# Driverless vehicle for electrode rolls

**Who needs it and why**
- Lithium cell plants move rolls of coated copper foil between coating, calendering and slitting. Forklifts damage the foil.
- We sell through system integrators, who commission and service the fleet on site with hand tools.

**What it is**
- A low automated guided vehicle that drives under a loaded rack, lifts it off its stand and carries it away. We supply the rack too.

**What it must fit**
- Roll: 510 mm diameter, 600 mm wide, about 280 kg. Its core is 766 mm long, with 280 mm collars outside the foil. Nothing may touch the foil.
- Winder arms need 180 mm free below the foil.
- Stand: posts 1,000 mm apart. Ledges 680 mm apart carry the rack's long sides, 440 mm above the floor.
- Position codes on the floor, and one under each rack's centre.
- Charger: two contacts 48 mm apart, 135 mm high, pushing with 50 N. 48 V system.

**Targets**
- 300 a year
- Payload 600 kg, rack included, its centre up to 50 mm off
- 1.4 m/s loaded; stops within 1.5 m
- Full lift in 5 s
- Rack keeps its heading while the vehicle turns
- Length 1,300 mm, turning circle 1,400 mm, loaded height 1,400 mm at most
- Vehicle without rack: 300 kg at most, for the goods lifts
- Picks up a rack from 15 mm off, and centres it within 1 mm
- 7 h per charge, driving half the time, half of that loaded
- Fuses and power electronics changed with the lift left in place

**Surroundings**
- Dry room, 15 to 30 °C; no oil or wear dust on the foil
- Floor up to 10 mm out of plane under the wheels; 20 mm ground clearance
- People cross the routes: ISO 3691-4

**Making**
- We have machining, sheet-metal, welding and assembly shops, and suppliers for castings, mouldings, extrusions, gears, coatings, printed parts and circuit boards.

**Design reasoning**

## What the stand and the roll fix

The lifting surface must pass between ledges 680 apart, so the lift plate is 630 wide. Its locating pins must pass under a rack at 440. Lowered, their tips stand at 425; raised, the rack's underside is at 457. A 60 mm stroke thus leaves 15 below and 17 above the stand.

I allow 225 kg for the vehicle, so 825 kg loaded. The lift raises the payload and its own parts, which come to about 55 kg. I allow 100 kg for them: 700 × 9.81 = 6.9 kN. A payload 50 off centre adds 5.9 kN × 0.05 = 294 N m.

The cameras for floor and rack codes belong on the turning axis. Whatever lifts and turns the rack must leave the middle open.

## Main choices

| Question | Chosen | Rejected, and why |
|---|---|---|
| Lift | Three geared ball screws | Scissor: 400 mm arms folded to 10° need 6.9 / tan 10° = 39 kN. One central screw: blocks the cameras, and leaves 294 N m to three 59 mm guide bushes, about 1.7 kN each against 980 N |
| Wheel contact | Rockers and a beam on three pins | Sprung drive wheels: 2.9 kN of spring force for grip under load exceeds the empty vehicle's 2.2 kN and would lift it off its castors |
| Wheel drive | Motor lengthwise on a right-angle reducer | In-line: 151 mm between web and wheel, and the motor alone is 170 long |
| Rack heading | Slewing ring with a 180 mm bore | Central pivot: blocks the view of the rack code |

## Six wheels on a wavy floor

Each rocker carries a drive wheel and a rear castor; a front beam carries two castors. The frame rests on their three pins, so all six wheels touch without springs. A swing of ±3° allows 370 × tan 3° = 19 mm between wheel and castor.

The rocker pivots lie 180 behind the lift axis and the beam 410 ahead of it. The drive wheels carry 410/590 × 190/370 = 0.36 of the weight, or 2.9 kN. With the sprung mass centred about 750 high, the nose lifts at 9.81 × 180/(750 − 110) = 2.8 m/s².

Each 750 W motor gives 2.39 × 20 × 0.9 = 43 N m, or 430 N at the 100 mm wheel. Rolling at a coefficient of 0.02 needs 162 N in all. At 150 rpm the speed is 1.57 m/s. Doubled peak torque gives 1,720/825 = 2.1 m/s², below nose lift. The reducer's output bearings take 4 kN radial; each wheel carries about 1.45 kN.

## Lifting 600 kg without tilting it

The screws, 25 × 10, stand on a 260 mm circle. One sun gear turns all three, so they cannot drift apart. A 400 W motor acts through 30:1: 2π × 1.27 × 30 × 0.73 / 0.010 = 17 kN, at 16 mm/s. Ball screws run back under load, so the motor has a brake.

In a stop at 1.2 m/s² the high load adds about 500 N m. The worst screw then sees 2.3 + 1.5 + 2.6 = 6.4 kN against 29 kN. With both moments the other way, it is pulled upwards by 1.8 kN. Each screw therefore runs in a matched bearing pair. Its housing stands 1 mm clear of the base, so the screws clamp the outer rings.

Three 25 mm posts with ball bushes take the side load. Peelable shims bring the three nut tubes to one height. Hard stops lie 2 mm beyond each end of the stroke.

The aluminium base is 20 thick and spans 400 between its bolts. With all the load at mid-span, 6.9 kN × 0.4/4 = 690 N m over about 300 mm of net width gives 35 MPa.

The turntable uses the same motor, gearhead and pinion: 150:1, 154 N m and 120°/s. It turns against the vehicle, and no cable crosses it.

## Catching the rack, holding the roll

Two pins have 45° points that narrow to a radius of 2 mm. Their holes have a radius of 20.2, so they catch a rack 18 off. The 39.6 mm shanks leave 0.4 mm of play each way. One locator has a slot, so the pin spacing cannot jam.

Acetal pads in 90° vees carry the core's collars. The foil hangs free, 219 above the rack's plate. End stops leave 7 mm at each end of the core.

## Materials and processes at 300 a year

| Pieces | Material | Process and what it asks |
|---|---|---|
| Floor plate, webs, rockers, beam | S355 | Laser and weld; pivot holes reamed after welding |
| Lift rails | S235 | Tabbed into the webs; milled level after welding |
| Lift base, carrier | 6061-T6 | Faced both sides; seats bored from one zero |
| Lift plate | 6061-T6 | Laser, drilled in a jig |
| Nut and guide tubes, bearing housings | 6061-T6 | Turned, drilled in a jig |
| Gears, pinions | 42CrMo4 | Hobbed from pre-hardened bar |
| Wheel hubs, treads | 6061-T6, polyurethane | Turned; tread moulded on |
| Hood, decks, drum, lift housing | DC01 | Laser, bent or rolled, coated |
| End covers | ABS | Vacuum-formed: a large thin shell from one tool half |
| Sensor housing, button cups | ABS | Injection-moulded, with draft |
| Rack | S235 tube and plate, S355 locators and end stops | Sawn or laser-cut, welded |
| Vee pads | Acetal | Sawn and milled |

In steel, base, carrier and lift plate would weigh about 60 kg more, which could break the 300 kg limit.

Motors, reducers, castors, ball screws, bearings, slewing ring, battery, drives and sensors are bought.

## Power, stops and moving cables

The pack holds 48 × 40 = 1,920 Wh, or 274 W over 7 h. The electronics take about 70 W and driving averages about 100 W.

The scanner slows and stops the vehicle with its motors. Stop buttons and bumpers act through the safety controller: the drives brake to rest, then torque and the main contactor drop out.

Power runs along one side, signals along the other. Every moving cable is held at both ends of its free length. Those of the lift bend in a bow of R85.

A drum round the lift runs in a fixed collar with a felt wiper, and still overlaps it by 20 mm at full height.

## Building and opening it

The motor drives and the suspension go into the welded frame first. The lift is built, timed and shimmed on the bench, then dowelled and bolted to the rails. The other electrics, covers, battery, lift plate and rack follow.

The hood is split lengthwise. After five screws either half slides out sideways from under the lift housing. The drives' fuses lie under the right half, open from above. Two drives lie under each half, and each lifts out after its plugs and one screw. Two more fuses, for converter and charging socket, lie under the rear deck.

## Check against the brief

| Target | Verdict |
|---|---|
| 600 kg, 50 mm off | To be load-tested: by calculation the worst screw sees 6.4 of 29 kN and the worst castor about 2 of 2.9 kN; frame and rack are not worked out in full, and must be before release |
| 1.4 m/s | Met: 1.57 |
| Stop in 1.5 m | To be tested: 1.03 m at 1.2 m/s² plus reaction; needs grip of about 0.4 |
| Lift in 5 s | Met: 3.8 s plus ramps |
| Heading kept | Met for turns of up to 180° either way, at no more than 120°/s |
| Stand | Met: 880 wide over bumpers for 1,000, plate 630 for 680; 10 mm of floor still leaves 5 below and 7 above |
| Length, turning circle | Met: 1,174 of 1,300 and 1,240 of 1,400 |
| Loaded height | Met: 1,232 of 1,400 |
| Free height under foil | Met: 219 for 180 |
| Vehicle mass | To be weighed: 225 kg budget; the pieces may reach 255 |
| Pick-up and centring | Pick-up met: 18 for 15. Centring to be measured: 0.4 of play leaves 0.6 for the welded locators, which need a jig |
| 7 h | To be tested |
| Charger | Met: contacts 48 apart, 134.5 high; 50 N on each needs grip of only 100/790 = 0.13 at the braked wheels |
| Service | Met: five screws open either hood half, twelve the rear deck; the lift stays bolted |
| Floor and clearance | Met: 19 mm of wheel travel; 27 clear under the floor plate, 25 under a rubber grommet, 23.5 under the castor forks; only the earthing strap trails |
| Clean foil | Not touched; dust, and grease from the open gears, to be tested |
| Dry room, 15 to 30 °C | Not shown: heat under the fanless covers and the bought units' ratings are to be worked out |
| Position codes | To be tested: a camera faces each, but reading distances aren't settled |
| ISO 3691-4 | Missed as fitted: the scanner is an obstacle sensor, not a rated personnel detector. Before release a safety laser scanner rated PL d must take its place, in a nose laid out anew for its size, and its stop must act through the safety controller; until then people must be kept off the routes. The model doesn't yet have that scanner, its nose or its stop through the safety controller |

Other trade-offs:
- There is no scanner astern, so it creeps backwards at 0.1 m/s and relies on the bumper. Braking takes 0.1²/(2 × 1.2) = 4 of the 11 mm left after it switches; the reaction time and a safety-rated speed limit must be settled before release.
- Three pins make the support a triangle, only about 240 mm to each side at the lift axis. A payload 50 mm to one side moves the common centre by 50 × 600/825 = 36 mm, and it then tips at about 9.81 × (240 − 36)/750 = 2.7 m/s² sideways. The motion controller must therefore slow the vehicle for curves and hold them to 1.2 m/s², which isn't in the model yet: 1.4 m/s needs a radius of at least 1.4²/1.2 = 1.63 m. Braking in a curve is to be tested.
- With the payload 50 mm to the rear, nose lift falls to about the drives' peak, so ramps stay at 1.2 m/s².
- A battery change means removing the rear lift housing and deck: twelve screws before the straps.

design.py (build123d, millimetres) builds the pieces and their assembly, and ends with product, the parts list, where each made piece names the folder of its shop programs. Its other words: bodies: what moves as one, the first standing still; joins: how the copies of a body hold; joints: a tree, each at 0 in the pose drawn; stops: copies that meet at the end of a range; couples: gears, screws, belts and cables; rolls: how it runs on the floor; cables: drawn only; order: each copy with the way it comes from, and how far; show: about six seconds of the product at work; along: threaded on before the wire is fixed; carries: the load of its use; yearly: how many are made in a year; spec: the ratings, loads, sizes and flows of such a product; drives: what moves each axis; tools: tool points with their payload. Part 1 of 5:

FILE: design.py
"""Under-ride lifting AGV with its rack and an electrode roll. The end with the display points to -y."""

import functools
import math

from build123d import *


def polar(r, angle):
    return (r * math.cos(math.radians(angle)), r * math.sin(math.radians(angle)))


def ring(r, count, start=0, centre=(0, 0)):
    """Points evenly spaced on a circle."""
    return [(centre[0] + x, centre[1] + y) for x, y in (polar(r, start + 360 * k / count) for k in range(count))]


def pair(x, y):
    return [(x, y), (-x, y)]


def four(x, y, centre=(0, 0)):
    return [(centre[0] + i * x, centre[1] + j * y) for j in (1, -1) for i in (1, -1)]


# Standard screws: pitch, clearance hole, cap head, key, button head and its height
PITCH = {3: 0.5, 4: 0.7, 5: 0.8, 6: 1, 8: 1.25, 10: 1.5, 12: 1.75}
CLEAR = {3: 3.4, 4: 4.5, 5: 5.5, 6: 6.6, 8: 9, 10: 11}
CAP_HEAD = {3: (5.5, 2.5), 4: (7, 3), 5: (8.5, 4), 6: (10, 5), 8: (13, 6), 10: (16, 8)}
BUTTON_HEAD = {3: (5.7, 1.65, 2), 4: (7.6, 2.2, 2.5), 5: (9.5, 2.75, 3), 6: (10.5, 3.3, 4), 8: (14, 4.4, 5)}
NUT = {5: (8, 4.7), 6: (10, 5.2), 8: (13, 6.8)}
SINK = 2.24  # countersink over thread diameter, ISO 10642
LEAD = 0.5  # lead-in chamfer
EDGE_BREAK = 0.3  # on cut edges that a hand meets; those that are tumbled or dressed by hand are drawn square
SMALL_THREAD, LEAD_HOLE = 10, 12  # depth of blind M4 threads; hole that a lead's plug passes

# Plan of the body; every cover follows it at its own set-back
HALF_WIDTH, HALF_LENGTH = 430, 577
END_R, END_ANGLE, CORNER_R = 780, 27, 130
END_CENTRE = END_R - HALF_LENGTH
JOIN_FLAT = (HALF_WIDTH - CORNER_R - polar(END_R - CORNER_R, END_ANGLE)[1]) / polar(1, END_ANGLE)[0]  # the rolls need a flat between two radii
CORNER = (HALF_WIDTH - CORNER_R, END_CENTRE - polar(END_R - CORNER_R, END_ANGLE)[0] + polar(JOIN_FLAT, END_ANGLE)[1])
GROUND_CLEARANCE = 27

# Orange end covers, fascias, lights and bumpers
COVER_T, COVER_LOW, COVER_TOP = 3, 58, 174
COVER_SIDE = [(COVER_LOW, 3), (84, 4.3), (89, 5.8)]  # height and set-back: hem and crease
COVER_DRAFT, COVER_EDGE_R = 2.6, 9
BEVELS = [(160, 21), (167, 16)]  # height of its foot and set-back of its top: the broad bevel, and the narrow one over the nose
NOSE_ANGLES = (9.5, 6)  # where the one runs into the other
COVER_FLANGE, ARCH_R = 50, 122
OPENING_X, OPENING_TOP = 327, 128
LOBE = [(125, OPENING_TOP), (88, 98)]
WINDOW_LOW, WINDOW_TOP, WINDOW_SPAN, WINDOW_Y, WINDOW_JAMB_R = 112, 157, 78, -579, 20
LIGHT_START, LIGHT_LOW, LIGHT_TOP, LIGHT_END_ANGLE = 255, 56, 79, 25.1
LIGHT_SLOT_TOP = LIGHT_TOP + 1
LENS_DEPTH, LENS_T = 12, 2.5
FASCIA_BACK, FASCIA_T, FASCIA_LOW, FASCIA_TOP, FASCIA_ANGLE = 12, 3, 55, 156, 25.1
FASCIA_R = END_R - FASCIA_BACK
FASCIA_NOTCH = (116, 108)  # width, and height of its sill
PANEL_ANGLE, PANEL_Z = 18, 93  # display and buttons, either side of the middle
SERVICE_ANGLE = 22.6  # brake release and charging socket, at the rear
SCREEN = (102, 56)  # 4.3 inch
DISPLAY_CASE, DISPLAY_BACK, DISPLAY_SCREWS, DISPLAY_THREAD = (122, 74, 14), 23, four(17, 20), 9  # its back lies so far behind the fascia's face
STAND, STAND_SCREWS = (50, 12, 88), pair(15, 0)  # carries the display
STAND_AT = ring(FASCIA_R - DISPLAY_BACK - STAND[1] / 2, 1, -90 - PANEL_ANGLE, (0, END_CENTRE))[0]
CUP_D, CUP_DEPTH, CUP_T, BUTTON_D, LEGEND_T = 52, 15, 3, 16, 0.8
CUP_R = CUP_T / 2  # between wall and floor
SKIRT_BACK, SKIRT_T, SKIRT_START, SKIRT_LOW_TOP, SKIRT_HIGH_TOP = 15, 3, 104, 60, 82
BUMPER_TOP, BUMPER_Z, LIGHT_Z = 54, 42, (LIGHT_LOW + LIGHT_TOP) / 2
BUMPER_PROUD, BUMPER_WALL, BUMPER_SEAM = 10, 3, 18  # it stands 13 before the lenses and the cover
BUMPER_GAP, BUMPER_GIVE = 2, 12  # it switches after the first
BUMPER_LUG, BUMPER_SCREW_Y = (26, 20), -238
SKIRT_LEADS = [(26, LIGHT_Z), (-26, LIGHT_Z), (26, BUMPER_Z)]  # holes for the leads of the lights and the bumper

# Black decks and hood
DECK_T, DECK_BACK, DECK_START, BEND_R = 2, 22, 98, 2
DECK_TOP = COVER_TOP + DECK_T
HOOD_X, HOOD_FRONT, HOOD_TOP, HOOD_RIDGE, HOOD_TAIL = 385, -420, 218, 25, 125
HOOD_ARCH_R, HOOD_SIDE_END, HOOD_HOLE_R, HOOD_CORNER = 114, -30, 234, 18
HOOD_SEAM, HOOD_NOTCH = 0.6, (100, 256)  # between its halves; under the step, for the reader's lead
HOOD_SLOPE = math.degrees(math.atan2(HOOD_TOP - DECK_TOP - DECK_T, HOOD_TAIL - HOOD_RIDGE))
POSTS = pair(395, -215) + pair(352, -452) + pair(135, -526)  # at each end
POST_D, POST_NECK, POST_THREAD = 16, 10, 16
POD_W, POD_FRONT, POD_H, POD_T, POD_R, POD_DRAFT = 222, -545, 39, 3, 9, 1.5
POD_SCREWS = four(94, 36, (0, -477))
POD_GAP = 1  # to the hood: room for the gate's vestige on its rear face
SONAR_D, SONAR_HOLE, SONAR_Z, AERIALS = 18, 18.5, 18, pair(58, -478)
POD_CABLE, READER_CABLE, GROMMET_HOLE, GROMMET_SLOT = (0, -455), (22, -242), 10, 5

# Lift housing
STEP_X, STEP_Y, STEP_TOP, STEP_T = 200, 267, 282, 2
STEP_FOOT, STEP_FOOT_SPAN = 30, (140, 252)
PLINTH = (30, 120, 40)  # under each foot of the rear step
COLLAR_R, COLLAR_TOP = 228, 298
STEP_START = math.sqrt(COLLAR_R**2 - (STEP_X - STEP_T) ** 2) + 0.1
STEP_GAP = 1  # the rear step stands clear of the collar
WIPER = (10, 7)  # felt round the drum's foot, below every tag; the collar's bore squeezes it by 1
STEP_POST, STEP_POST_Y, STEP_POST_LOW, STEP_SCREW_Z = 20, (243, 166), 226, (235, 259)
STEP_POST_X, STEP_POST_L = STEP_X - STEP_T - STEP_POST / 2, STEP_TOP - STEP_T - STEP_POST_LOW
LID_LUG, LID_LUG_ANGLES = (16, 12, 8), (30, 41, -30, -41)  # on the collar, under the front lid; degrees from the front
LID_LUG_R = COLLAR_R + LID_LUG[0] / 2
LID_LUGS = [polar(LID_LUG_R, a - 90) for a in LID_LUG_ANGLES]
DRUM_R, DRUM_T, DRUM_LOW, DRUM_TOP = 220, 1.5, 278, 434
STROKE = 60
TAG, TAG_Z, TAG_ROW, TAG_STEP = (24, 22), 412, 41, 5.3
TAG_COLUMNS = (-24.5, -16, 14)  # degrees from the front
RED_TAG = (TAG_COLUMNS[2] + TAG_STEP, TAG_Z - TAG_ROW)  # faces the reader when the lift is down
UP_TAG = (RED_TAG[0], RED_TAG[1] - STROKE)  # faces it when the lift is up
TAGS = [(a + k * TAG_STEP, TAG_Z - k * TAG_ROW) for k in range(3) for a in TAG_COLUMNS[:2]] + [(TAG_COLUMNS[2], TAG_Z), UP_TAG]
READER_POST, READER_POST_H, READER, READER_TURN = (74, -256), 20, (44, 22, 28), -15  # its window stands 37 from the tag

# Frame
FLOOR_T = 6
FLOOR_TOP = GROUND_CLEARANCE + FLOOR_T
WEB_X, WEB_T, WEB_TOP, SHELF_LOW = 215, 10, 162, 170  # the shelf lies above the wheel motors' swing
WEB_MID = WEB_X + WEB_T / 2
CROSS_T, CROSS_Y = 8, (-211, 211, 454)
FRONT_WEB_Y = -325
WEB_END = CROSS_Y[2] + CROSS_T / 2
LANE, LANE_X, LANE_Z = (26, 24), 207, 140  # cable lanes: power at the right, signals at the left
WHEEL_NOTCH, NOTCH_CORNER_R = (340, 95), 3
RAIL, RAIL_STOCK = (30, 380, 19), 1  # its top is milled after welding
RAIL_TAB, RAIL_TABS, TAB_PLAY, TAB_RELIEF = (6, 60), (-135, 0, 135), 0.25, 3  # its tabs lie in slots of the long web, and are welded from outside
WEB_WINDOWS = [(-270, 112, 66, 84), (-60, 118, 200, 40), (335, 100, 170, 76)]  # y, z, length and height
FOOT_BOLT_Y = (160, 236)
DECK_SCREW_Y = 425

# Suspension
PIVOT_Y, PIVOT_Z, SWING = 180, 110, 3  # with 600 kg the nose stays down to 2.7 m/s2, and the drives give 2.1
PIN_D, PIN_L, PIN_PLAY, PIN_SLOT = 20, 178, 0.04, 4
BUSH_SEAT, BUSH_FLANGE, BUSH_T, BUSH_L = 23, 30, 1.5, 21.5
BOSS_D, BOSS_L, BOSS_GAP = 40, 145, 2
BUSH_OD, BOSS_HOLE = BUSH_SEAT + 0.05, BOSS_D + 0.2  # a wrapped bush is sold oversize for its H7 seat
BOSS_START = WEB_T + BOSS_GAP
LUG_START = BOSS_START + BOSS_L + BOSS_GAP
LUG_R, RIB_TOP, KEEPER_T = 24, 72, 4
KEEPER_SCREWS = pair(14, -22)
CHEEK_T, INNER_CHEEK_X, OUTER_CHEEK_X, CHEEK_R = 12, 238, 356, 64
ARM_LOW, ARM_TOP, HEEL_Z = 78, 150, 50
JIG_HOLES = [(82, 114), (260, 114)]  # hold the cheek for boring and welding
TONGUE, TONGUE_R = (-262, 84), 12  # the outer cheek reaches forward to hold the motor's cable
BEAM_Y, BEAM_T = -410, 15
STOP_REACH, NOSE_STOP_Y, STOP_D, STOP_H = 117, -32, 30, 10  # a buffer gives 3 before a motor meets floor or shelf
PAD = (OUTER_CHEEK_X + CHEEK_T - INNER_CHEEK_X, 90, 12)
CASTOR_H, CASTOR_D, CASTOR_TRAIL, CASTOR_HOLES, CASTOR_WELL = 105, 75, 22, four(35, 35), 75
PAD_TOP = CASTOR_H + PAD[2]
CASTORS = pair(INNER_CHEEK_X + PAD[0] / 2, 370) + pair(225, BEAM_Y)

# Drive wheels
WHEEL_R, WHEEL_IN, WHEEL_W = 100, 376, 54
HUB_R, LIP_R, LIP_W, RIM_R, DISC_R, DISC_T, DISC_SEAT = 93, 94, 4, 74, 86, 3, 3.5
HUB_WEB, HUB_PILOT, DISC_THREAD = (10, 24), 32, 9
HUB_SCREWS, DISC_SCREWS = ring(25, 8), ring(80, 3, 90)
WHEEL_RATIO, ELBOW, ELBOW_DROP, ELBOW_FACE = 20, 90, 81, 75  # right-angle reducer
REDUCER_SCREWS = ring(54.5, 8, 22.5)
BIG_MOTOR = dict(size=80, pilot=70, circle=90, screw=6, shaft=19, out=35, length=170, collar=23, clamp=5, leaves=-1)  # 80 mm servo flange
SMALL_MOTOR = dict(size=60, pilot=50, circle=70, screw=4, shaft=14, out=30, length=135, collar=18, clamp=4, leaves=1)  # 60 mm servo flange
MOTOR_FLANGE, CLAMP_L, CLAMP_SEAT = 8, 13, 4
CONNECTOR_D, CONNECTOR_OUT = 24, 15  # angled, on each motor's side; the cable leaves along the motor
STOPS = pair(OUTER_CHEEK_X - ELBOW_DROP, NOSE_STOP_Y) + pair(INNER_CHEEK_X + CHEEK_T / 2, PIVOT_Y + STOP_REACH) + pair(STOP_REACH, BEAM_Y)

# Lift
OVERRUN, SCREW_LEAD = 2, 10
BASE_LOW, BASE, BASE_R = 85, (426, 400, 20), 12
BASE_TOP = BASE_LOW + BASE[2]
FACE_STOCK = 2.5  # base and carrier are faced on both sides
BASE_BOLTS, BASE_DOWELS = four(200, 125) + four(200, 175), pair(200, -70)
DOWEL_SEAT, DOWEL_SLIP, DOWEL_MOUTH, DOWEL_L = 7.97, 8.03, 10, 32
MODULE, SUN_Z, GEAR_Z, PINION_Z, RING_Z, BACKLASH = 2, 100, 30, 20, 150, 0.15
GEAR_LOW, GEAR_W, PINION_W = 62, 20, 22
SCREW_ANGLE, GUIDE_ANGLE, LIFT_MOTOR_ANGLE, TURN_MOTOR_ANGLE = 90, 0, 163, 45
SCREWS = ring(MODULE * (SUN_Z + GEAR_Z) / 2, 3, SCREW_ANGLE)
GUIDES = ring(176, 3, GUIDE_ANGLE)
LIFT_MOTOR = polar(MODULE * (SUN_Z + PINION_Z) / 2, LIFT_MOTOR_ANGLE)
TURN_MOTOR = polar(MODULE * (RING_Z + PINION_Z) / 2, TURN_MOTOR_ANGLE)
SCREW_D, JOURNAL, DRIVE_END, SCREW_TOP = 25, 20, 17, 325
THRUST_D, THRUST_W, THRUST_SEAT = 47, 28, 3  # matched pair 7204
THRUST_LOW = BASE_TOP - THRUST_SEAT
NIP = 1  # gap under each housing's flange: its screws clamp the outer rings, which may be 0.5 under their width
HOUSING_LOW = BASE_TOP + NIP
HOUSING_D, HOUSING_FLANGE, HOUSING_H, HOUSING_LIP, HOUSING_SCREWS = 56, (80, 10), 30, 40, ring(34, 4, 45)
NUT_D, NUT_FLANGE, NUT_L, FLANGE_D, FLANGE_SCREWS = 40, 12, 85, 62, ring(25.5, 4, 45)  # DIN 69051 nut and LMF25 ball bush
BALL_BUSH_L, BALL_BUSH_FLANGE = 59, 8
SHIM_T, SHIM_SPLIT = 1, 0.5  # two halves on each nut tube, peeled in steps of 0.05; they slide in past the slack screws
SHIM_WAYS = (90, 0, 0)
CARRIER_LOW, CARRIER_T, CARRIER_R = 380, 15, 216
LAND_R, LAND_W, LAND_LEAD = DRUM_R - DRUM_T - 0.3, 24, 2  # the drum sits on six lands, and is free between them
CARRIER_TOP = CARRIER_LOW + CARRIER_T
DRUM_SCREWS = [(30 + 60 * k, CARRIER_LOW + CARRIER_T / 2) for k in range(6)]
TUBE_D, TUBE_BORE, TUBE_L, TUBE_SEAT = 65, 35, 133, 76
TUBE_LOW = CARRIER_LOW - TUBE_L
NUT_LOW = TUBE_LOW - SHIM_T
SPIGOT_SEAT, SPIGOT_L = 40, 4
SPIGOT_PLAY, NUT_FLOAT = 0.03, 1  # the carrier centres each guide tube; a nut tube finds its own place over its screw
LIP_D, LIP_LOW, LIP_T = 27, BALL_BUSH_L - BALL_BUSH_FLANGE + 1, 8  # in each guide tube, above the bush: the upper stop
GUIDE_D, GUIDE_SEAT = 25, 8
GUIDE_TOP = TUBE_LOW + LIP_LOW + LIP_T + OVERRUN
SLEEVE_L = TUBE_LOW - BALL_BUSH_FLANGE - STROKE - OVERRUN - BASE_TOP
SLEEVE_D, SLEEVE_WALL, SLEEVE_SCREW_Z = 44, 9, 50
SLEEVE_RECESS = (38, 1.5)  # the lower stop meets the bush's steel flange, not its seal
STOP_WASHER = (33, 8)
SUN_BEARING, SUN_LIP = (60, 95, 18), 88  # 6012
AXLE_BORE, AXLE_HEAD, AXLE_PILOT, AXLE_SCREWS = 36, (68, 4), 4, ring(24, 4, 45)
SUN_SEAT, SPACER_T, AXLE_THREAD = SUN_BEARING[1] - 0.02, BASE_LOW - GEAR_LOW - SUN_BEARING[2], 12  # seat M7; the gear hangs on its lip
GEARHEAD_RATIO, GEARHEAD_L, GEARHEAD_PILOT, GEARHEAD_SHAFT = 20, 70, 40, 14
GEARHEAD_SHOULDER, GEARHEAD_KEY, GEARHEAD_END = 5, 25, 35  # from the flange of a 60 mm planetary reducer
GEARHEAD_POCKET, PINION_SPACER = (61, 7), (20, 15, 10)  # each gearhead is sunk into its plate
PINION_LOW = GEARHEAD_SHOULDER + PINION_SPACER[2]
GEARHEAD_SCREWS = ring(26, 4, 45)
KEY, KEY_L, KEYWAY_SHAFT, KEYWAY_HUB = 5, 16, 3, 2.3  # DIN 6885
END_WASHER = (22, 3)
CAMERA_SCREWS, CAMERA_H = [(0, 36), (0, -36)], 36
SWITCH_D, SWITCH_L, SWITCH_GAP, SWITCH_NUT = 12, 55, 2, 4
TARGET_H, TARGET_Z = 6, 8  # each switch sees the steel head of an M6 screw
SWITCH_LEAD, SWITCH_SLOT = 4, 8  # it switches so far off its axis, and is set in a slot
BRACKET_T, BRACKET_W, BRACKET_FOOT, BRACKET_STAND = 3, 42, 32, 22
BRACKET_AT = (SCREWS[2][0], SCREWS[2][1] + TUBE_D / 2 + TARGET_H + BRACKET_STAND)
BRACKET_SCREWS = pair(13, 22)
SWITCH_Z = (NUT_LOW + TARGET_Z + SWITCH_LEAD, NUT_LOW + TARGET_Z - STROKE - SWITCH_LEAD)
GRIP, GRIP_SCREWS, GRIP_SQUEEZE = (120, 19, 12), pair(33, 0), 0.6  # each half of the clamps that hold the lift's cables
GRIP_Y, UPPER_GRIP_Y = -145, -105  # on the base, and under the carrier
CLIP_W, CLIP_T, CLIP_TAB, CLIP_REACH = 12, 4, 2, 16  # rubber-lined P-clips
WHEEL_CABLE, SMALL_CABLE = 14, 12
GRIP_CABLES = {"lift motor": (-48, SMALL_CABLE), "upper camera": (-22, 5), "lower camera": (-10, 5), "home switch": (15, 4), "turn motor": (48, SMALL_CABLE)}  # place and diameter
TURN_CLIP = (42, 56)  # screw of the clip that holds the turn motor's cable under the carrier
CARRIER_WINDOWS = [polar(170, a) for a in (165, 300)]

# Turntable and lift plate
SLEW_BORE, SLEW_SPLIT, SLEW_H, SLEW_STEP = 180, 238, 35, 7
INNER_BOLTS, OUTER_BOLTS = ring(102, 6, 0), ring(134, 8, 22.5)
PLATE, PLATE_R, MAT_T, MAT_HOLE, SIGHT_D = (630, 900, 12), 60, 8, 320, 90
PLATE_LOW = CARRIER_TOP + SLEW_STEP + SLEW_H
SIGHT_GLASS = (110, 3)
RACK_PINS, RACK_PIN_D, RACK_PIN_H, RACK_PIN_THREAD = [(0, 250), (0, -250)], 40, 36, 16
EYES, EYE_THREAD, EYE_SEAT = four(230, 230), 12, 32  # for ISO 3266 eye bolts, to hoist the vehicle
HOME = polar(195, 270)

# Rack and roll
RACK_LOW = PLATE_LOW + PLATE[2] + MAT_T
RACK, TUBE, RACK_WALL, CRADLE_WALL, TUBE_R = (760, 960, 4), 40, 2, 3, 4
RACK_TOP = RACK_LOW + TUBE + RACK[2]
RACK_SIDE_HOLES, RACK_HOLE_D = (390, 452), 6.5
LEG_X, CRADLE_Y = 163, 370
FOOT, FOOT_SHIFT = (114, 120, 6), -34
FOOT_HOLES = four(43, 29, (0, -17))
TIE_Z, YOKE_LOW, HORN_X, HORN_TOP, CAP_T = 635, 770, 215, 945, 2
VEE_RUN = HORN_TOP - YOKE_LOW - TUBE
VEE_FOOT = HORN_X - TUBE / 2 - VEE_RUN
VEE_L = VEE_RUN * math.sqrt(2)
VEE_PAD, VEE_PAD_SHIFT, VEE_PAD_SCREWS = (165, 40, 20), -10, pair(52, 0)
VEE_PAD_BORE, PAD_WASHER = (13, 8), (12, 6.4, 1.6)  # ISO 7089 M6
GUSSET = (68, 208, 6)
END_STOP, END_STOP_SCREWS = (92, 92, 8), pair(26, TUBE / 2)
STOP_BOSS_D, STOP_BOSS_HOLE, STOP_BOSS_THREAD = 15.875, 16, 16  # 5/8 inch bar, welded through the yoke
RACK_CODE = (60, 60, 0.3)
LOCATOR, LOCATOR_T, LOCATOR_R, LOCATOR_Z = (2 * LEG_X - TUBE, 126, 36), 6, 14, RACK_LOW + 2
ROLL_R, ROLL_L, BARE_EDGE = 255, 600, 25
CORE_BORE, CORE_D, COLLAR_D, CORE_L = 152.4, 200, 280, 766  # 6 inch core
ROLL_Z = YOKE_LOW + TUBE - VEE_FOOT + (COLLAR_D / 2 + VEE_PAD[2]) * math.sqrt(2)
CORE_SCREWS = ring(108, 4, 76)

# Electrics
BATTERY, BATTERY_Y, TRAY_T, TRAY_LIP, TRAY_TAB = (380, 204, 124), 332.5, 2, 24, 100
TRAY_SCREWS = four(202, 80)
STRAP_X, STRAP, STRAP_THREAD = 120, (30, 3), 12
STRAP_PAD, STRAP_PADS = (30, 40, 4.5), [(0, 78), (0, -78)]  # squeezed to 3 on the battery
SHELF_T, SHELF_X, SHELF_Y, SHELF_GAP = 4, 376, (-412, -112), (208, -322)  # the drives lift out between its edge and the step
SHELF_TOP = SHELF_LOW + SHELF_T
STANDOFF_L = HOOD_TOP - DECK_T - SHELF_TOP
FOOT_BOLTS = [p for y in FOOT_BOLT_Y for p in pair(WEB_MID, -y)]
HOOD_SCREWS, HOOD_WEB_SCREWS = pair(355, -392), pair(195, FRONT_WEB_Y - WEB_T / 2)
HOOD_STANDOFFS = FOOT_BOLTS + HOOD_WEB_SCREWS + HOOD_SCREWS
EAR, EAR_T = 6, 3  # fixing ears of the bought modules
HEAT_PLATE, HEAT_SCREWS, DRIVE_X, DRIVE_Z = (376, 126, 8), pair(96, 0), (144, 48, -48, -144), 99
DRIVE, PLUG_ROW, PLUG_COLUMN, SOCKET_DEPTH = (96, 84, 36), 28, 20, 5
DRIVE_STUD = (5, 3.2)  # each drive's lower ear is slotted and stands on a shoulder screw; one screw at the top holds it
MOTOR_PLUG, GLAND, GLAND_OUT = (20, 44, 30), (18, 6), 18  # hood of a drive's motor plug; the wheels' cables leave it sideways, so far from the drive
WHEEL_CABLE_Y = FRONT_WEB_Y + HEAT_PLATE[2] + DRIVE[2] + GLAND_OUT
CLIP_POSTS, CLIP_POST_L, TONGUE_POST_L = pair(195, WHEEL_CABLE_Y - CLIP_REACH), 55, 15  # under the wheel cables' clips, on the floor and on the rockers
SHELF_MODULES = {  # size, place and turn
    "Navigation computer": ((180, 124, 38), (-305, -260), -90),
    "Safety controller": ((110, 64, 40), (-140, -375), 0),
    "Radio": ((76, 56, 24), (0, -375), 0),
    "Converter": ((110, 64, 36), (140, -375), 0),
    "Fuse block": ((60, 44, 24), (252, -356), 0),
}
FUSE_WELL = (52, 36, 14)  # the fuses lie on top, and the terminals reach down through the shelf
FUSE_OUTLETS, FUSE_STUDS = [(x, -10) for x in (18, 6, -6, -18)], pair(12, 10)  # a two-pole outlet for each drive; return and plus
FLOOR_MODULES = {
    "Main contactor": ((46, 46, 66), (175, 488), 0),
    "Precharge relay": ((50, 30, 25), (100, 488), 0),
    "Charge contactor": ((46, 46, 66), (-105, 488), 0),
    "Breaker": ((70, 36, 76), (0, 484), 0),
    "Converter fuse": ((40, 24, 30), (254, 482), 0),
    "Socket fuse": ((30, 24, 30), (97, 518), 0),
    "Speaker": ((56, 56, 30), (-95, -468), -90),
}
END_BOARDS = {"front": ((84, 44), (95, -470)), "rear": ((128, 44), (-206, 484))}  # size and place of the terminal boards
END_PLUGS = {  # each upright keyed plug: its place on the board, and its pairs of pins
    "front": {"trunk": (-19, 10, 5), "sonar": (2, 10, 2), "stop": (19, 10, 2), "speaker": (-22, -10, 1), "left light": (-8, -10, 1), "bumper": (8, -10, 1), "right light": (22, -10, 1)},
    "rear": {"key": (-46, -10, 3), "left brake": (-32, -10, 1), "right brake": (-22, -10, 1), "safety": (-8, -10, 3), "trunk": (14, -10, 7), "start": (35, -10, 2), "pilot": (48, -10, 1),
             "left light": (-48, 10, 1), "bumper": (-37, 10, 1), "stop": (-24, 10, 2), "battery": (-8, 10, 2), "main": (8, 10, 2), "precharge": (21, 10, 1), "charge": (34, 10, 2), "right light": (48, 10, 1)},
}
END_BOARD_HOLES = {end: four(size[0] / 2 - 5, size[1] / 2 - 5) for end, (size, _) in END_BOARDS.items()}
PIN_PITCH = 3  # Micro-Fit
HANDLE_AT, HANDLE, HANDLE_WALL = (0, 495), (50, 16), 3  # the main switch, in a hole of the rear deck
HANDLE_LOW = COVER_TOP - 1 - HANDLE[1]
BOARD, BOARD_AT, BOARD_HOLES, BOARD_LIFT = (100, 150, 1.6), (305, -250), four(45, 70) + pair(45, 18), 10
BOARD_PLUGS = {  # each keyed plug: its place on the board's edge, and its pairs of pins
    "supply": (-50, -58.5, 3), "radio": (-50, -46.5, 1), "safety": (-50, -31, 5), "computer": (-50, -13, 2), "reader": (-50, 0, 2), "rear": (-50, 48, 7),
    "front": (-10, -75, 5), "lift": (-22, 75, 2),
}
HAT_Y, HAT_W, HAT_D, HAT_TOP, HAT_FOOT, HAT_T = -533, 64, 44, 85, 34, 2
HAT_SCREWS, SCANNER_SCREWS = pair(56, 0), pair(17, 0)
EARTH_AT, EARTH_HOLE, LUG_T = (-185, -262), (-125, -262), 0.8
SHELF_NOTCHES, SHELF_NOTCH, AERIAL_NOTCH, SHELF_R = [(x, SHELF_Y[0]) for x in (-224, -61.5, 304)], (20, 70), (56, 16), 30

LOW = (Align.CENTER, Align.CENTER, Align.MIN)
HIGH = (Align.CENTER, Align.CENTER, Align.MAX)
UP, DOWN, RIGHT, LEFT, FRONT, REAR = (0, 0, 1), (0, 0, -1), (1, 0, 0), (-1, 0, 0), (0, -1, 0), (0, 1, 0)


def at(x=0, y=0, z=0, up=UP, along=None):
    """A place whose z points along up, and its x along the given way."""
    return Location(Plane((x, y, z), x_dir=along or (REAR if abs(up[0]) == 1 else RIGHT), z_dir=up))


def moved(points, centre, turn=0):
    c, s = polar(1, turn)
    return [(centre[0] + c * x - s * y, centre[1] + s * x + c * y) for x, y in points]


def both_ends(points):
    return [*points, *moved(points, (0, 0), 180)]


def ears(size, centre=(0, 0), turn=0):
    return moved(pair(size[0] / 2 + EAR, 0), centre, turn)


def round_each(points, centres):
    return [p for centre in centres for p in moved(points, centre)]


def on_fascia(angle, z=PANEL_Z, depth=0):
    """A place on the fascia's face, z pointing out of it."""
    out = polar(1, angle - 90)
    return at(out[0] * (FASCIA_R - depth), END_CENTRE + out[1] * (FASCIA_R - depth), z, (*out, 0), (*polar(1, angle), 0))


def on_drum(angle, z, r=DRUM_R):
    out = polar(1, angle - 90)
    return at(out[0] * r, out[1] * r, z, (*out, 0), (*polar(1, angle), 0))


# ---------------------------------------------------------------- shared features


def rim_points(back):
    """Where the plan's arcs begin and end at the front right corner, at a set-back."""
    corner_end = moved([polar(CORNER_R - back, END_ANGLE - 90)], CORNER)[0]
    end_start = moved([polar(END_R - back, END_ANGLE - 90)], (0, END_CENTRE))[0]
    return (HALF_WIDTH - back, CORNER[1]), corner_end, end_start


def rim(back, start, end_angle=None):
    """The path from the right side at y = -start round the front: to the left side, or to an angle of the end's arc."""
    a, b, c = rim_points(back)
    with BuildLine() as path:
        Line((a[0], -start), a)
        RadiusArc(a, b, CORNER_R - back)
        Line(b, c)
        if end_angle is not None:
            RadiusArc(c, moved([polar(END_R - back, end_angle - 90)], (0, END_CENTRE))[0], END_R - back)
        else:
            RadiusArc(c, (-c[0], c[1]), END_R - back)
            Line((-c[0], c[1]), (-b[0], b[1]))
            RadiusArc((-b[0], b[1]), (-a[0], a[1]), CORNER_R - back)
            Line((-a[0], a[1]), (-a[0], -start))
    return Wire(path.edges())


def plan(back, start, z=0):
    """The front part of the plan as a face."""
    path = rim(back, start)
    closed = Wire([*path.edges(), Edge.make_line(path @ 1, path @ 0)])
    return Face(closed).moved(Location((0, 0, z))) if Face(closed).normal_at().Z > 0 else (-Face(closed)).moved(Location((0, 0, z)))


def strip(points, t, plane, r=None):
    """The section of a bent sheet, from the corners of its middle line."""
    with BuildSketch(plane) as section:
        with BuildLine():
            middle = FilletPolyline(*points, radius=(r or max(BEND_R, t)) + t / 2)
        trace(middle, line_width=t)
    return section.sketch


def holes(points, d, depth=None, place=Location()):
    with Locations(*[place * Location((x, y, 0)) for x, y in points]):
        Hole(d / 2, depth)


def break_edges(plate):
    """Both sides of a flat plate, before its screw holes go in."""
    faces = plate.faces().filter_by(Plane.XY)
    chamfer(faces.edges(), EDGE_BREAK)


def sunk_holes(points, screw, place):
    with Locations(*[place * Location((x, y, 0)) for x, y in points]):
        CounterSinkHole(CLEAR[screw] / 2, SINK * screw / 2, counter_sink_angle=90)


def counterbore(screw):
    """Diameter and depth, for a cap screw."""
    return CAP_HEAD[screw][0] + 1, screw + 0.5


def head_holes(points, screw, place):
    d, depth = counterbore(screw)
    with Locations(*[place * Location((x, y, 0)) for x, y in points]):
        CounterBoreHole(CLEAR[screw] / 2, d / 2, depth)


def pilot_depth(d, depth):
    return depth + math.ceil(2.5 * PITCH[d])


def blind_threads(points, d, depth, place):
    """Tapped to a depth, with the tap drill's hole beyond."""
    with Locations(*[place * Location((x, y, 0)) for x, y in points]):
        Cylinder(d / 2, depth, align=HIGH, mode=Mode.SUBTRACT)
        Cylinder(round(d - PITCH[d] + 0.01, 1) / 2, pilot_depth(d, depth), align=HIGH, mode=Mode.SUBTRACT)


def turned(profile, plane=Plane.XZ):
    """The half section of a round piece, from radius and height."""
    with BuildSketch(plane) as section:
        with BuildLine():
            Polyline(*profile, close=True)
        make_face()
    return section.sketch


def teeth(count):
    """An involute spur gear's outline, 20 degrees, with a tooth on +x."""
    pitch = MODULE * count / 2
    base, tip, root = pitch * math.cos(math.radians(20)), pitch + MODULE, pitch - 1.25 * MODULE
    involute = lambda r: math.degrees(math.tan(math.acos(base / r)) - math.acos(base / r))
    half = lambda r: math.degrees((math.pi * MODULE / 2 - BACKLASH) / (2 * pitch)) + involute(pitch) - involute(max(r, base))
    foot = max(base, root)
    middle = (2 * foot + tip) / 3
    edges = []
    for k in range(count):
        a = 360 * k / count
        for side in (-1, 1):
            edges.append(Edge.make_three_point_arc(*(polar(r, a + side * half(r)) for r in (foot, middle, tip))))
            if root < base:
                edges.append(Edge.make_line(polar(root, a + side * half(root)), polar(base, a + side * half(base))))
        edges.append(Edge.make_line(polar(tip, a - half(tip)), polar(tip, a + half(tip))))
        edges.append(Edge.make_line(polar(root, a + half(root)), polar(root, a + 360 / count - half(root))))
    return Face(Wire(edges))


def in_mesh(angle, big, small):
    """The turn that puts a small gear in mesh with a big one that stands at 0."""
    return angle + 180 + 180 / small + angle * big / small


# ---------------------------------------------------------------- covers


def inset(rows, wall):
    """The rows of a side that lies a wall further in; the first stays at its height, the last comes down."""
    lines = [((b1 - b0) / (z1 - z0), z0, b0) for (z0, b0), (z1, b1) in zip(rows, rows[1:])]
    lines = [(s, b - s * z + wall * math.hypot(1, s)) for s, z, b in lines]
    heights = [rows[0][0], *((c1 - c0) / (s0 - s1) for (s0, c0), (s1, c1) in zip(lines, lines[1:])), rows[-1][0] - wall]
    return [(z, s * z + c) for z, (s, c) in zip(heights, [*lines, lines[-1]])]


def cover_line(nose, wall, low, flange):
    """The cover's section, a wall inside its skin: x outward from the plan, y up."""
    (foot, top), (z, back) = [a + (b - a) * nose for a, b in zip(*BEVELS)], COVER_SIDE[-1]
    rows = inset([*COVER_SIDE, (foot, back + (foot - z) * math.tan(math.radians(COVER_DRAFT))), (COVER_TOP, top)], wall)
    (z0, b0), (z1, b1) = rows[:2]
    rows[0] = (low, b0 + (b1 - b0) * (low - z0) / (z1 - z0))
    with BuildLine() as line:
        FilletPolyline(*[(-b, z) for z, b in rows], (-flange, COVER_TOP - wall), radius=COVER_EDGE_R - wall)
    return Wire(line.edges())


def cover_section(nose):
    outside, inside = (cover_line(nose, wall, COVER_LOW, COVER_FLANGE) for wall in (0, COVER_T))
    return Face(Wire([*outside.edges(), *inside.edges(), *[Edge.make_line(outside @ end, inside @ end) for end in (0, 1)]]))


def round_the_end(section, start):
    """A section carried along the sides, round the corners and over the nose."""
    across = lambda angle: Plane((*moved([polar(END_R, angle - 90)], (0, END_CENTRE))[0], 0), x_dir=(*polar(1, angle - 90), 0), z_dir=(*polar(1, angle + 180), 0))
    broad, narrow = NOSE_ANGLES
    side = Plane((HALF_WIDTH, -start, 0), x_dir=RIGHT, z_dir=FRONT) * section(0)
    blend = [across(broad + (narrow - broad) * k / 3) * section(k / 3) for k in range(4)]
    with BuildPart() as shell:
        sweep(side, rim(0, start, broad))
        loft(blend)
        mirror(about=Plane.YZ)
        revolve(blend[-1], Axis((0, END_CENTRE, 0), DOWN), 2 * narrow)
    return shell.part


def make_end_cover():
    shell = round_the_end(cover_section, DECK_START - 10)
    with BuildPart() as cover:
        add(shell)
        with BuildSketch(Plane.YZ):  # wheel arch; straight below the axle
            with Locations((0, WHEEL_R)):
                Circle(ARCH_R)
            Rectangle(2 * ARCH_R, 2 * WHEEL_R)
            with Locations((-LIGHT_START, 0)):  # slot of the corner lights
                Rectangle(HALF_LENGTH, 2 * LIGHT_SLOT_TOP, align=(Align.MAX, Align.CENTER))
        extrude(amount=HALF_WIDTH + 1, both=True, mode=Mode.SUBTRACT)
        with BuildSketch(Plane.XZ):  # opening of the fascia, round the lobe of the nose
            Polygon((OPENING_X, 0), (OPENING_X, OPENING_TOP), *LOBE, *[(-x, z) for x, z in LOBE[::-1]], (-OPENING_X, OPENING_TOP), (-OPENING_X, 0), align=None)
        extrude(amount=HALF_LENGTH + 1, mode=Mode.SUBTRACT)
        with BuildSketch(Plane.XY.offset(WINDOW_LOW)):  # window, with splayed jambs
            with Locations((0, WINDOW_Y)):
                SlotCenterToCenter(WINDOW_SPAN, 2 * WINDOW_JAMB_R)
        extrude(amount=WINDOW_TOP - WINDOW_LOW, mode=Mode.SUBTRACT)
        holes(POSTS, POST_NECK + 2, 2 * COVER_T, at(z=COVER_TOP))  # room for the plastic to grow
    return cover.part


def fascia(cups, screen):
    with BuildPart() as panel:
        with Locations((0, END_CENTRE, FASCIA_LOW)):
            Cylinder(FASCIA_R, FASCIA_TOP - FASCIA_LOW, align=LOW)
            Cylinder(FASCIA_R - FASCIA_T, FASCIA_TOP - FASCIA_LOW, align=LOW, mode=Mode.SUBTRACT)
        with BuildSketch():
            Polygon((0, END_CENTRE), *moved([polar(2 * END_R, -90 - FASCIA_ANGLE), polar(2 * END_R, FASCIA_ANGLE - 90)], (0, END_CENTRE)), align=None)
        extrude(amount=FASCIA_TOP, mode=Mode.INTERSECT)
        with Locations(on_fascia(0, FASCIA_NOTCH[1])):
            Box(FASCIA_NOTCH[0], FASCIA_TOP, 20, align=(Align.CENTER, Align.MIN, Align.CENTER), mode=Mode.SUBTRACT)
        for angle in cups:
            holes([(0, 0)], CUP_D + 0.5, 10, on_fascia(angle))
        if screen:
            with Locations(on_fascia(-PANEL_ANGLE)):
                Box(SCREEN[0] + 1, SCREEN[1] + 1, 20, mode=Mode.SUBTRACT)
    return panel.part


def make_front_fascia():
    return fascia([PANEL_ANGLE], True)


def make_rear_fascia():
    return fascia([PANEL_ANGLE, -PANEL_ANGLE, SERVICE_ANGLE, -SERVICE_ANGLE], False)


CUP_RIM, CUP_DRAFT = (CUP_D / 2 + 3, 1.2), 0.3
CUP_INSIDE = [(0, CUP_RIM[1]), (CUP_D / 2 - CUP_T, CUP_RIM[1]), (CUP_D / 2 - CUP_T - CUP_DRAFT, -CUP_DEPTH), (BUTTON_D / 2 + 0.2, -CUP_DEPTH), (BUTTON_D / 2 + 0.2, -CUP_DEPTH - CUP_T), (0, -CUP_DEPTH - CUP_T)]


def cup_hollow():
    with BuildPart() as hollow:
        revolve(turned(CUP_INSIDE), Axis.Z)
        fillet(hollow.edges().filter_by(GeomType.CIRCLE).group_by(Axis.Z)[1].sort_by(SortBy.RADIUS)[-1], CUP_R)
    return hollow.part


def make_button_cup():
    hollow = cup_hollow()
    with BuildPart() as cup:
        with Locations((0, 0, CUP_RIM[1])):
            Cylinder(CUP_RIM[0], 3, align=HIGH)
        with Locations(at(z=-FASCIA_R, up=REAR)):  # the rim lies on the fascia's curve
            Cylinder(FASCIA_R, 2 * CUP_D, mode=Mode.SUBTRACT)
        with Locations((0, 0, -CUP_DEPTH - CUP_T)):
            Cone(CUP_D / 2 - CUP_DRAFT, CUP_D / 2, CUP_DEPTH + CUP_T + 1, align=LOW)
        fillet(cup.edges().sort_by(Axis.Z)[0], CUP_R + CUP_T)
        add(hollow, mode=Mode.SUBTRACT)
    return cup.part


def across_rim(back):
    """The plane square to the plan where the lights and bumpers begin: x outward, y up."""
    return Plane((HALF_WIDTH - back, -LIGHT_START - 0.5, 0), x_dir=RIGHT, z_dir=FRONT)


def lens_section(wall):
    half, lean = (LIGHT_TOP - LIGHT_LOW) / 2 - wall, 1
    with BuildSketch(across_rim(SKIRT_BACK)) as section:
        Polygon((0, -half), (LENS_DEPTH - wall, lean - half), (LENS_DEPTH - wall, half - lean), (0, half), align=None)
        fillet(section.vertices().group_by(Axis.X)[-1], 6 - wall)
    return section.sketch


def light_path(back=SKIRT_BACK):
    return rim(back, LIGHT_START + 0.5, LIGHT_END_ANGLE + 0.1)


def make_lens():
    """Alike above and below its middle, so that it fits left and right."""
    with BuildPart() as lens:
        sweep(lens_section(0) - lens_section(LENS_T), light_path())
    return lens.part


def lead_sleeve(angle, z):
    """The rubber sleeve that takes a lead through the skirt."""
    with Locations(on_fascia(angle, z, SKIRT_BACK - FASCIA_BACK + SKIRT_T)):
        Cone(LEAD_HOLE / 2 - 2.5, LEAD_HOLE / 2 - 1.5, SKIRT_T + LEAD, align=LOW)


def make_led_strip():
    with BuildPart() as leds:
        with BuildSketch(across_rim(SKIRT_BACK)):
            Rectangle(2.5, 10, align=(Align.MIN, Align.CENTER))
        sweep(path=light_path())
        lead_sleeve(SKIRT_LEADS[0][0], 0)
    return leds.part


BUMPER_SCREWS = [at(s * (HALF_WIDTH - SKIRT_BACK), BUMPER_SCREW_Y, BUMPER_Z, (s, 0, 0)) for s in (1, -1)]


def make_bumper():
    height, depth, z = BUMPER_TOP - GROUND_CLEARANCE, SKIRT_BACK + BUMPER_PROUD, BUMPER_Z - GROUND_CLEARANCE
    with BuildPart() as edge:
        with BuildSketch(across_rim(SKIRT_BACK)) as section:
            Rectangle(depth, height, align=Align.MIN)
            fillet(section.vertices().group_by(Axis.X)[-1], 6)
            with Locations((depth, BUMPER_SEAM)):
                Circle(1, mode=Mode.SUBTRACT)
        sweep(path=rim(SKIRT_BACK, LIGHT_START + 0.5))
        with BuildSketch(across_rim(SKIRT_BACK).offset(BUMPER_WALL)):  # the switching chamber, and the soft one behind it; both ends are capped
            with Locations((depth - BUMPER_WALL, height / 2)):
                Rectangle(BUMPER_GAP, height / 2, align=(Align.MAX, Align.CENTER))
            with Locations((BUMPER_WALL, height / 2)):
                Rectangle(BUMPER_GIVE, height - 2 * BUMPER_WALL, align=(Align.MIN, Align.CENTER))
        sweep(path=rim(SKIRT_BACK, LIGHT_START + 0.5 + BUMPER_WALL), mode=Mode.SUBTRACT)
        with Locations(*[(x, y, z) for x, y in pair(HALF_WIDTH - SKIRT_BACK + BUMPER_WALL / 2, -LIGHT_START - 0.5)]):  # lugs of the end caps
            Box(BUMPER_WALL, *BUMPER_LUG, align=(Align.CENTER, Align.MIN, Align.CENTER))
        holes([(BUMPER_SCREW_Y, z)], CLEAR[4], place=at(up=RIGHT))
        lead_sleeve(SKIRT_LEADS[2][0], z)
    return edge.part


def make_skirt():
    with BuildPart() as skirt:
        extrude(plan(SKIRT_BACK, SKIRT_START, GROUND_CLEARANCE), amount=SKIRT_HIGH_TOP - GROUND_CLEARANCE)
        extrude(plan(SKIRT_BACK + SKIRT_T, 0), amount=SKIRT_HIGH_TOP, mode=Mode.SUBTRACT)
        with BuildSketch(Plane.XY.offset(SKIRT_LOW_TOP)):  # it stays high only behind the lights
            Polygon((0, END_CENTRE), *moved([polar(2 * END_R, -90 - FASCIA_ANGLE), polar(2 * END_R, FASCIA_ANGLE - 90)], (0, END_CENTRE)), align=None)
            Rectangle(2 * HALF_WIDTH, 2 * (LIGHT_START - 15))
        extrude(amount=SKIRT_HIGH_TOP, mode=Mode.SUBTRACT)
        with Locations(*[on_fascia(*lead) for lead in SKIRT_LEADS]):
            Hole(LEAD_HOLE / 2, 10)
        holes([(BUMPER_SCREW_Y, BUMPER_Z)], 4, place=at(up=RIGHT))
    return skirt.part


def make_front_deck():
    with BuildPart() as deck:
        extrude(plan(DECK_BACK, DECK_START), amount=DECK_T)
        with BuildSketch() as opening:
            Rectangle(2 * (HOOD_X - 5), 2 * (-HOOD_FRONT - 5))
            chamfer(opening.vertices(), HOOD_CORNER)
            fillet(opening.vertices(), 6)
        extrude(amount=DECK_T, mode=Mode.SUBTRACT)
        holes([POD_CABLE], 24)
        break_edges(deck)
        holes(POSTS, CLEAR[6])
        holes(POD_SCREWS, CLEAR[4])
    return deck.part


def make_rear_deck():
    with BuildPart() as deck:
        extrude(plan(DECK_BACK, DECK_START), amount=DECK_T)
        Hole(DRUM_R + 3)
        holes(moved([HANDLE_AT], (0, 0), 180), HANDLE[0] - HANDLE_WALL)  # over the main switch
        break_edges(deck)
        holes(POSTS + FOOT_BOLTS + pair(WEB_MID, -DECK_SCREW_Y), CLEAR[6])
    return deck.part

def make_hood():
    """The right half. Each half draws out sideways from under the step, with the lift and its load in place."""
    m, inner = DECK_T / 2, HOOD_X - DECK_T - BEND_R
    top, front = HOOD_TOP - m, HOOD_FRONT + DECK_T + BEND_R
    lengthwise = strip([(HOOD_FRONT + m, DECK_TOP), (HOOD_FRONT + m, top), (HOOD_RIDGE, top), (HOOD_TAIL, DECK_TOP + m)], DECK_T, Plane.YZ)
    across = strip([(m - HOOD_X, DECK_TOP), (m - HOOD_X, top), (HOOD_X - m, top), (HOOD_X - m, DECK_TOP)], DECK_T, Plane.XZ.offset(-front))
    slope = Plane((0, HOOD_RIDGE, top), x_dir=RIGHT, z_dir=(0, *polar(1, 90 - HOOD_SLOPE)))
    x, y = inner - HOOD_CORNER, front + HOOD_CORNER
    corner, width = Plane(((x + inner) / 2, (front + y) / 2, 0), x_dir=(1, -1, 0), z_dir=(-1, -1, 0)), HOOD_CORNER * math.sqrt(2)
    facet = strip([(-2 * BEND_R, top), (BEND_R + m, top), (BEND_R + m, DECK_TOP)], DECK_T, corner)
    with BuildPart() as hood:
        extrude(lengthwise, amount=inner, both=True)
        extrude(across, amount=HOOD_SIDE_END - front, dir=REAR)
        with Locations((x, y, 0)):  # the front corner is cut off, and has a flange of its own
            Box(2 * HOOD_CORNER, 2 * HOOD_CORNER, HOOD_TOP, align=(Align.MIN, Align.MAX, Align.MIN), mode=Mode.SUBTRACT)
        with BuildSketch(Plane.XY.offset(top - m)):
            Polygon((x, y), (x, front), (inner, y), align=None)
        extrude(amount=DECK_T)
        extrude(facet, amount=width / 2 - DECK_T, both=True)  # its bend has a relief at each end; below them it closes both seams
        with Locations(corner * Pos(BEND_R, DECK_TOP)):
            Box(DECK_T, top - m - BEND_R - DECK_TOP, width + DECK_T, align=(Align.MIN, Align.MIN, Align.CENTER))
        holes([(0, WHEEL_R)], 2 * HOOD_ARCH_R, place=at(up=RIGHT))
        with BuildSketch(Plane.XY.offset(top)):  # room for the collar
            Circle(HOOD_HOLE_R)
            Rectangle(4 * HOOD_HOLE_R, 2 * HOOD_HOLE_R, align=(Align.CENTER, Align.MIN), mode=Mode.SUBTRACT)
            Rectangle(2 * HOOD_HOLE_R, HOOD_RIDGE + 5, align=(Align.CENTER, Align.MIN))
            Rectangle(*HOOD_NOTCH, align=(Align.CENTER, Align.MAX))
        extrude(amount=10, both=True, mode=Mode.SUBTRACT)
        with BuildSketch(slope):
            Polygon((HOOD_HOLE_R, 0), (HOOD_HOLE_R, 20), (STEP_X + 4, 95), (STEP_X + 4, 120), (-STEP_X - 4, 120), (-STEP_X - 4, 95), (-HOOD_HOLE_R, 20), (-HOOD_HOLE_R, 0), align=None)
        extrude(amount=5, both=True, mode=Mode.SUBTRACT)
        holes(HOOD_STANDOFFS, CLEAR[6], 5, at(z=top))
        split(bisect_by=Plane.YZ.offset(HOOD_SEAM / 2))
    return hood.part


def make_left_hood():
    return mirror(make_hood(), Plane.YZ)


SONAR_SEAT = at(0, POD_FRONT, 0, (0, *polar(1, 180 - POD_DRAFT))) * Pos(0, SONAR_Z)


def pod_form(wall):
    depth = HOOD_FRONT - POD_GAP - POD_FRONT
    with BuildPart() as form:
        with BuildSketch():
            with Locations((0, POD_FRONT + depth / 2)):
                Rectangle(POD_W - 2 * wall, depth - 2 * wall)
        extrude(amount=POD_H - wall, taper=POD_DRAFT)
        fillet(form.edges().filter_by(lambda e: e.center().Z > 0), POD_R - wall)
    return form.part


def pod_shell():
    outside, inside = pod_form(0), pod_form(POD_T)
    with BuildPart() as pod:
        add(outside)
        add(inside, mode=Mode.SUBTRACT)
        with Locations(*POD_SCREWS):  # cored bosses for heat-set inserts
            Cone(4.6, 5, POD_H - 1, align=LOW)
            Cone(2.3, 1.9, POD_H - POD_T, align=LOW, mode=Mode.SUBTRACT)
        holes(POD_SCREWS, 5, 9)
    return pod.part


def make_sensor_housing():
    shell = pod_shell()
    with BuildPart() as pod:
        add(shell)
        holes([(0, 0)], SONAR_HOLE, 2 * POD_T, SONAR_SEAT)
    return pod.part


def step_wall(low, sole, start):
    m, top = STEP_T / 2, STEP_TOP - STEP_T
    band = strip([(STEP_X - m, -start), (STEP_X - m, m - STEP_Y), (m - STEP_X, m - STEP_Y), (m - STEP_X, -start)], STEP_T, Plane.XY.offset(low))
    near, far = STEP_FOOT_SPAN
    feet = [strip([(s * (STEP_X - m), sole + 10), (s * (STEP_X - m), sole + m), (s * (STEP_X + STEP_FOOT), sole + m)], STEP_T, Plane.XZ.offset(near)) for s in (1, -1)]
    with BuildPart() as wall:
        extrude(band, amount=top - low, dir=UP)
        with Locations((0, -(near + far) / 2, sole + STEP_T + BEND_R + 1.5)):  # bend reliefs beside the feet
            Box(3 * STEP_X, far - near + 2 * STEP_T, sole, align=HIGH, mode=Mode.SUBTRACT)
        for foot in feet:
            extrude(foot, amount=far - near, dir=FRONT)
        holes(FOOT_BOLTS, CLEAR[6])
        holes([(-y, z) for y in STEP_POST_Y for z in STEP_SCREW_Z], CLEAR[4], place=at(up=RIGHT))
    return wall.part


def make_front_step_wall():
    return step_wall(HOOD_TOP, HOOD_TOP, STEP_START)


def make_rear_step_wall():
    return step_wall(DECK_TOP, DECK_TOP + PLINTH[2], STEP_START + STEP_GAP)


PLINTH_X, PLINTH_Y = STEP_X + 1 + PLINTH[0] / 2, sum(FOOT_BOLT_Y) / 2
PLINTH_HOLES = [(WEB_MID - PLINTH_X, y - PLINTH_Y) for y in FOOT_BOLT_Y]


def make_step_plinth():
    with BuildPart() as plinth:
        Box(*PLINTH, align=LOW)
        holes(PLINTH_HOLES, CLEAR[6])
    return plinth.part


def step_lid(reader):
    with BuildPart() as lid:
        with BuildSketch() as outline:
            with Locations((0, -STEP_Y)):
                Rectangle(2 * STEP_X, STEP_Y - STEP_START - 8, align=(Align.CENTER, Align.MIN))
            fillet(outline.vertices().group_by(Axis.Y)[0], STEP_T + BEND_R)
            Circle(COLLAR_R + 0.5, mode=Mode.SUBTRACT)
            if reader:
                with Locations(READER_CABLE):  # the lead is laid in from the edge, with its plug on
                    Rectangle(GROMMET_SLOT, COLLAR_R, align=(Align.CENTER, Align.MIN), mode=Mode.SUBTRACT)
        extrude(amount=STEP_T)
        holes([p for y in STEP_POST_Y for p in pair(STEP_POST_X, -y)], CLEAR[4])
        if reader:
            holes(LID_LUGS, CLEAR[4])
            holes([READER_POST], CLEAR[5])
            holes([READER_CABLE], GROMMET_HOLE)
    return lid.part


def make_grommet(wall):
    bore, groove, lip = 2.25, GROMMET_HOLE / 2, 2
    barb, flange = groove + 0.7, groove + 2
    with BuildPart() as grommet:
        revolve(turned([(bore, -lip), (groove - LEAD, -lip), (barb, 0), (groove, 0), (groove, wall), (flange, wall), (flange, wall + lip), (bore, wall + lip)]), Axis.Z)
    return grommet.part


def make_front_step_lid():
    return step_lid(True)


def make_rear_step_lid():
    return step_lid(False)


def make_step_post():
    with BuildPart() as post:
        Box(STEP_POST, STEP_POST, STEP_POST_L, align=LOW)
        blind_threads([(0, 0)], 4, SMALL_THREAD, at(z=STEP_POST_L))
        blind_threads([(0, z - STEP_POST_LOW) for z in STEP_SCREW_Z], 4, SMALL_THREAD, at(STEP_POST / 2, up=RIGHT))
    return post.part


def make_lid_lug():
    with BuildPart() as lug:
        Box(*LID_LUG, align=HIGH)
        Hole(2)
    return lug.part


def make_collar():
    with BuildPart() as collar:
        Cylinder(COLLAR_R, COLLAR_TOP - DECK_TOP, align=LOW)
        Hole(COLLAR_R - STEP_T)
    return collar.part


def make_wiper():
    with BuildPart() as wiper:
        Cylinder(DRUM_R + WIPER[1], WIPER[0], align=LOW)
        Hole(DRUM_R)
    return wiper.part


def drum_screws(r=DRUM_R):
    return [on_drum(*screw, r) for screw in DRUM_SCREWS]


def make_drum():
    with BuildPart() as drum:
        with Locations((0, 0, DRUM_LOW)):
            Cylinder(DRUM_R, DRUM_TOP - DRUM_LOW, align=LOW)
        Hole(DRUM_R - DRUM_T, DRUM_TOP + 1)
        with Locations(*drum_screws()):
            Hole(CLEAR[4] / 2, 5)
    return drum.part


def on_drum_wall(size, t, corner):
    """A plate that lies on the drum's curve."""
    with BuildPart() as tag:
        with Locations(at(z=-DRUM_R, up=REAR)):
            Cylinder(DRUM_R + t, 2 * size[1])
            Cylinder(DRUM_R, 2 * size[1], mode=Mode.SUBTRACT)
        with BuildSketch():
            RectangleRounded(*size, corner)
        extrude(amount=10, both=True, mode=Mode.INTERSECT)
    return tag.part


def make_code_tag():
    return on_drum_wall(TAG, 0.5, 2)


def make_red_tag():
    return on_drum_wall((18, 20), 0.5, 4)


POST_L = COVER_TOP - FLOOR_TOP
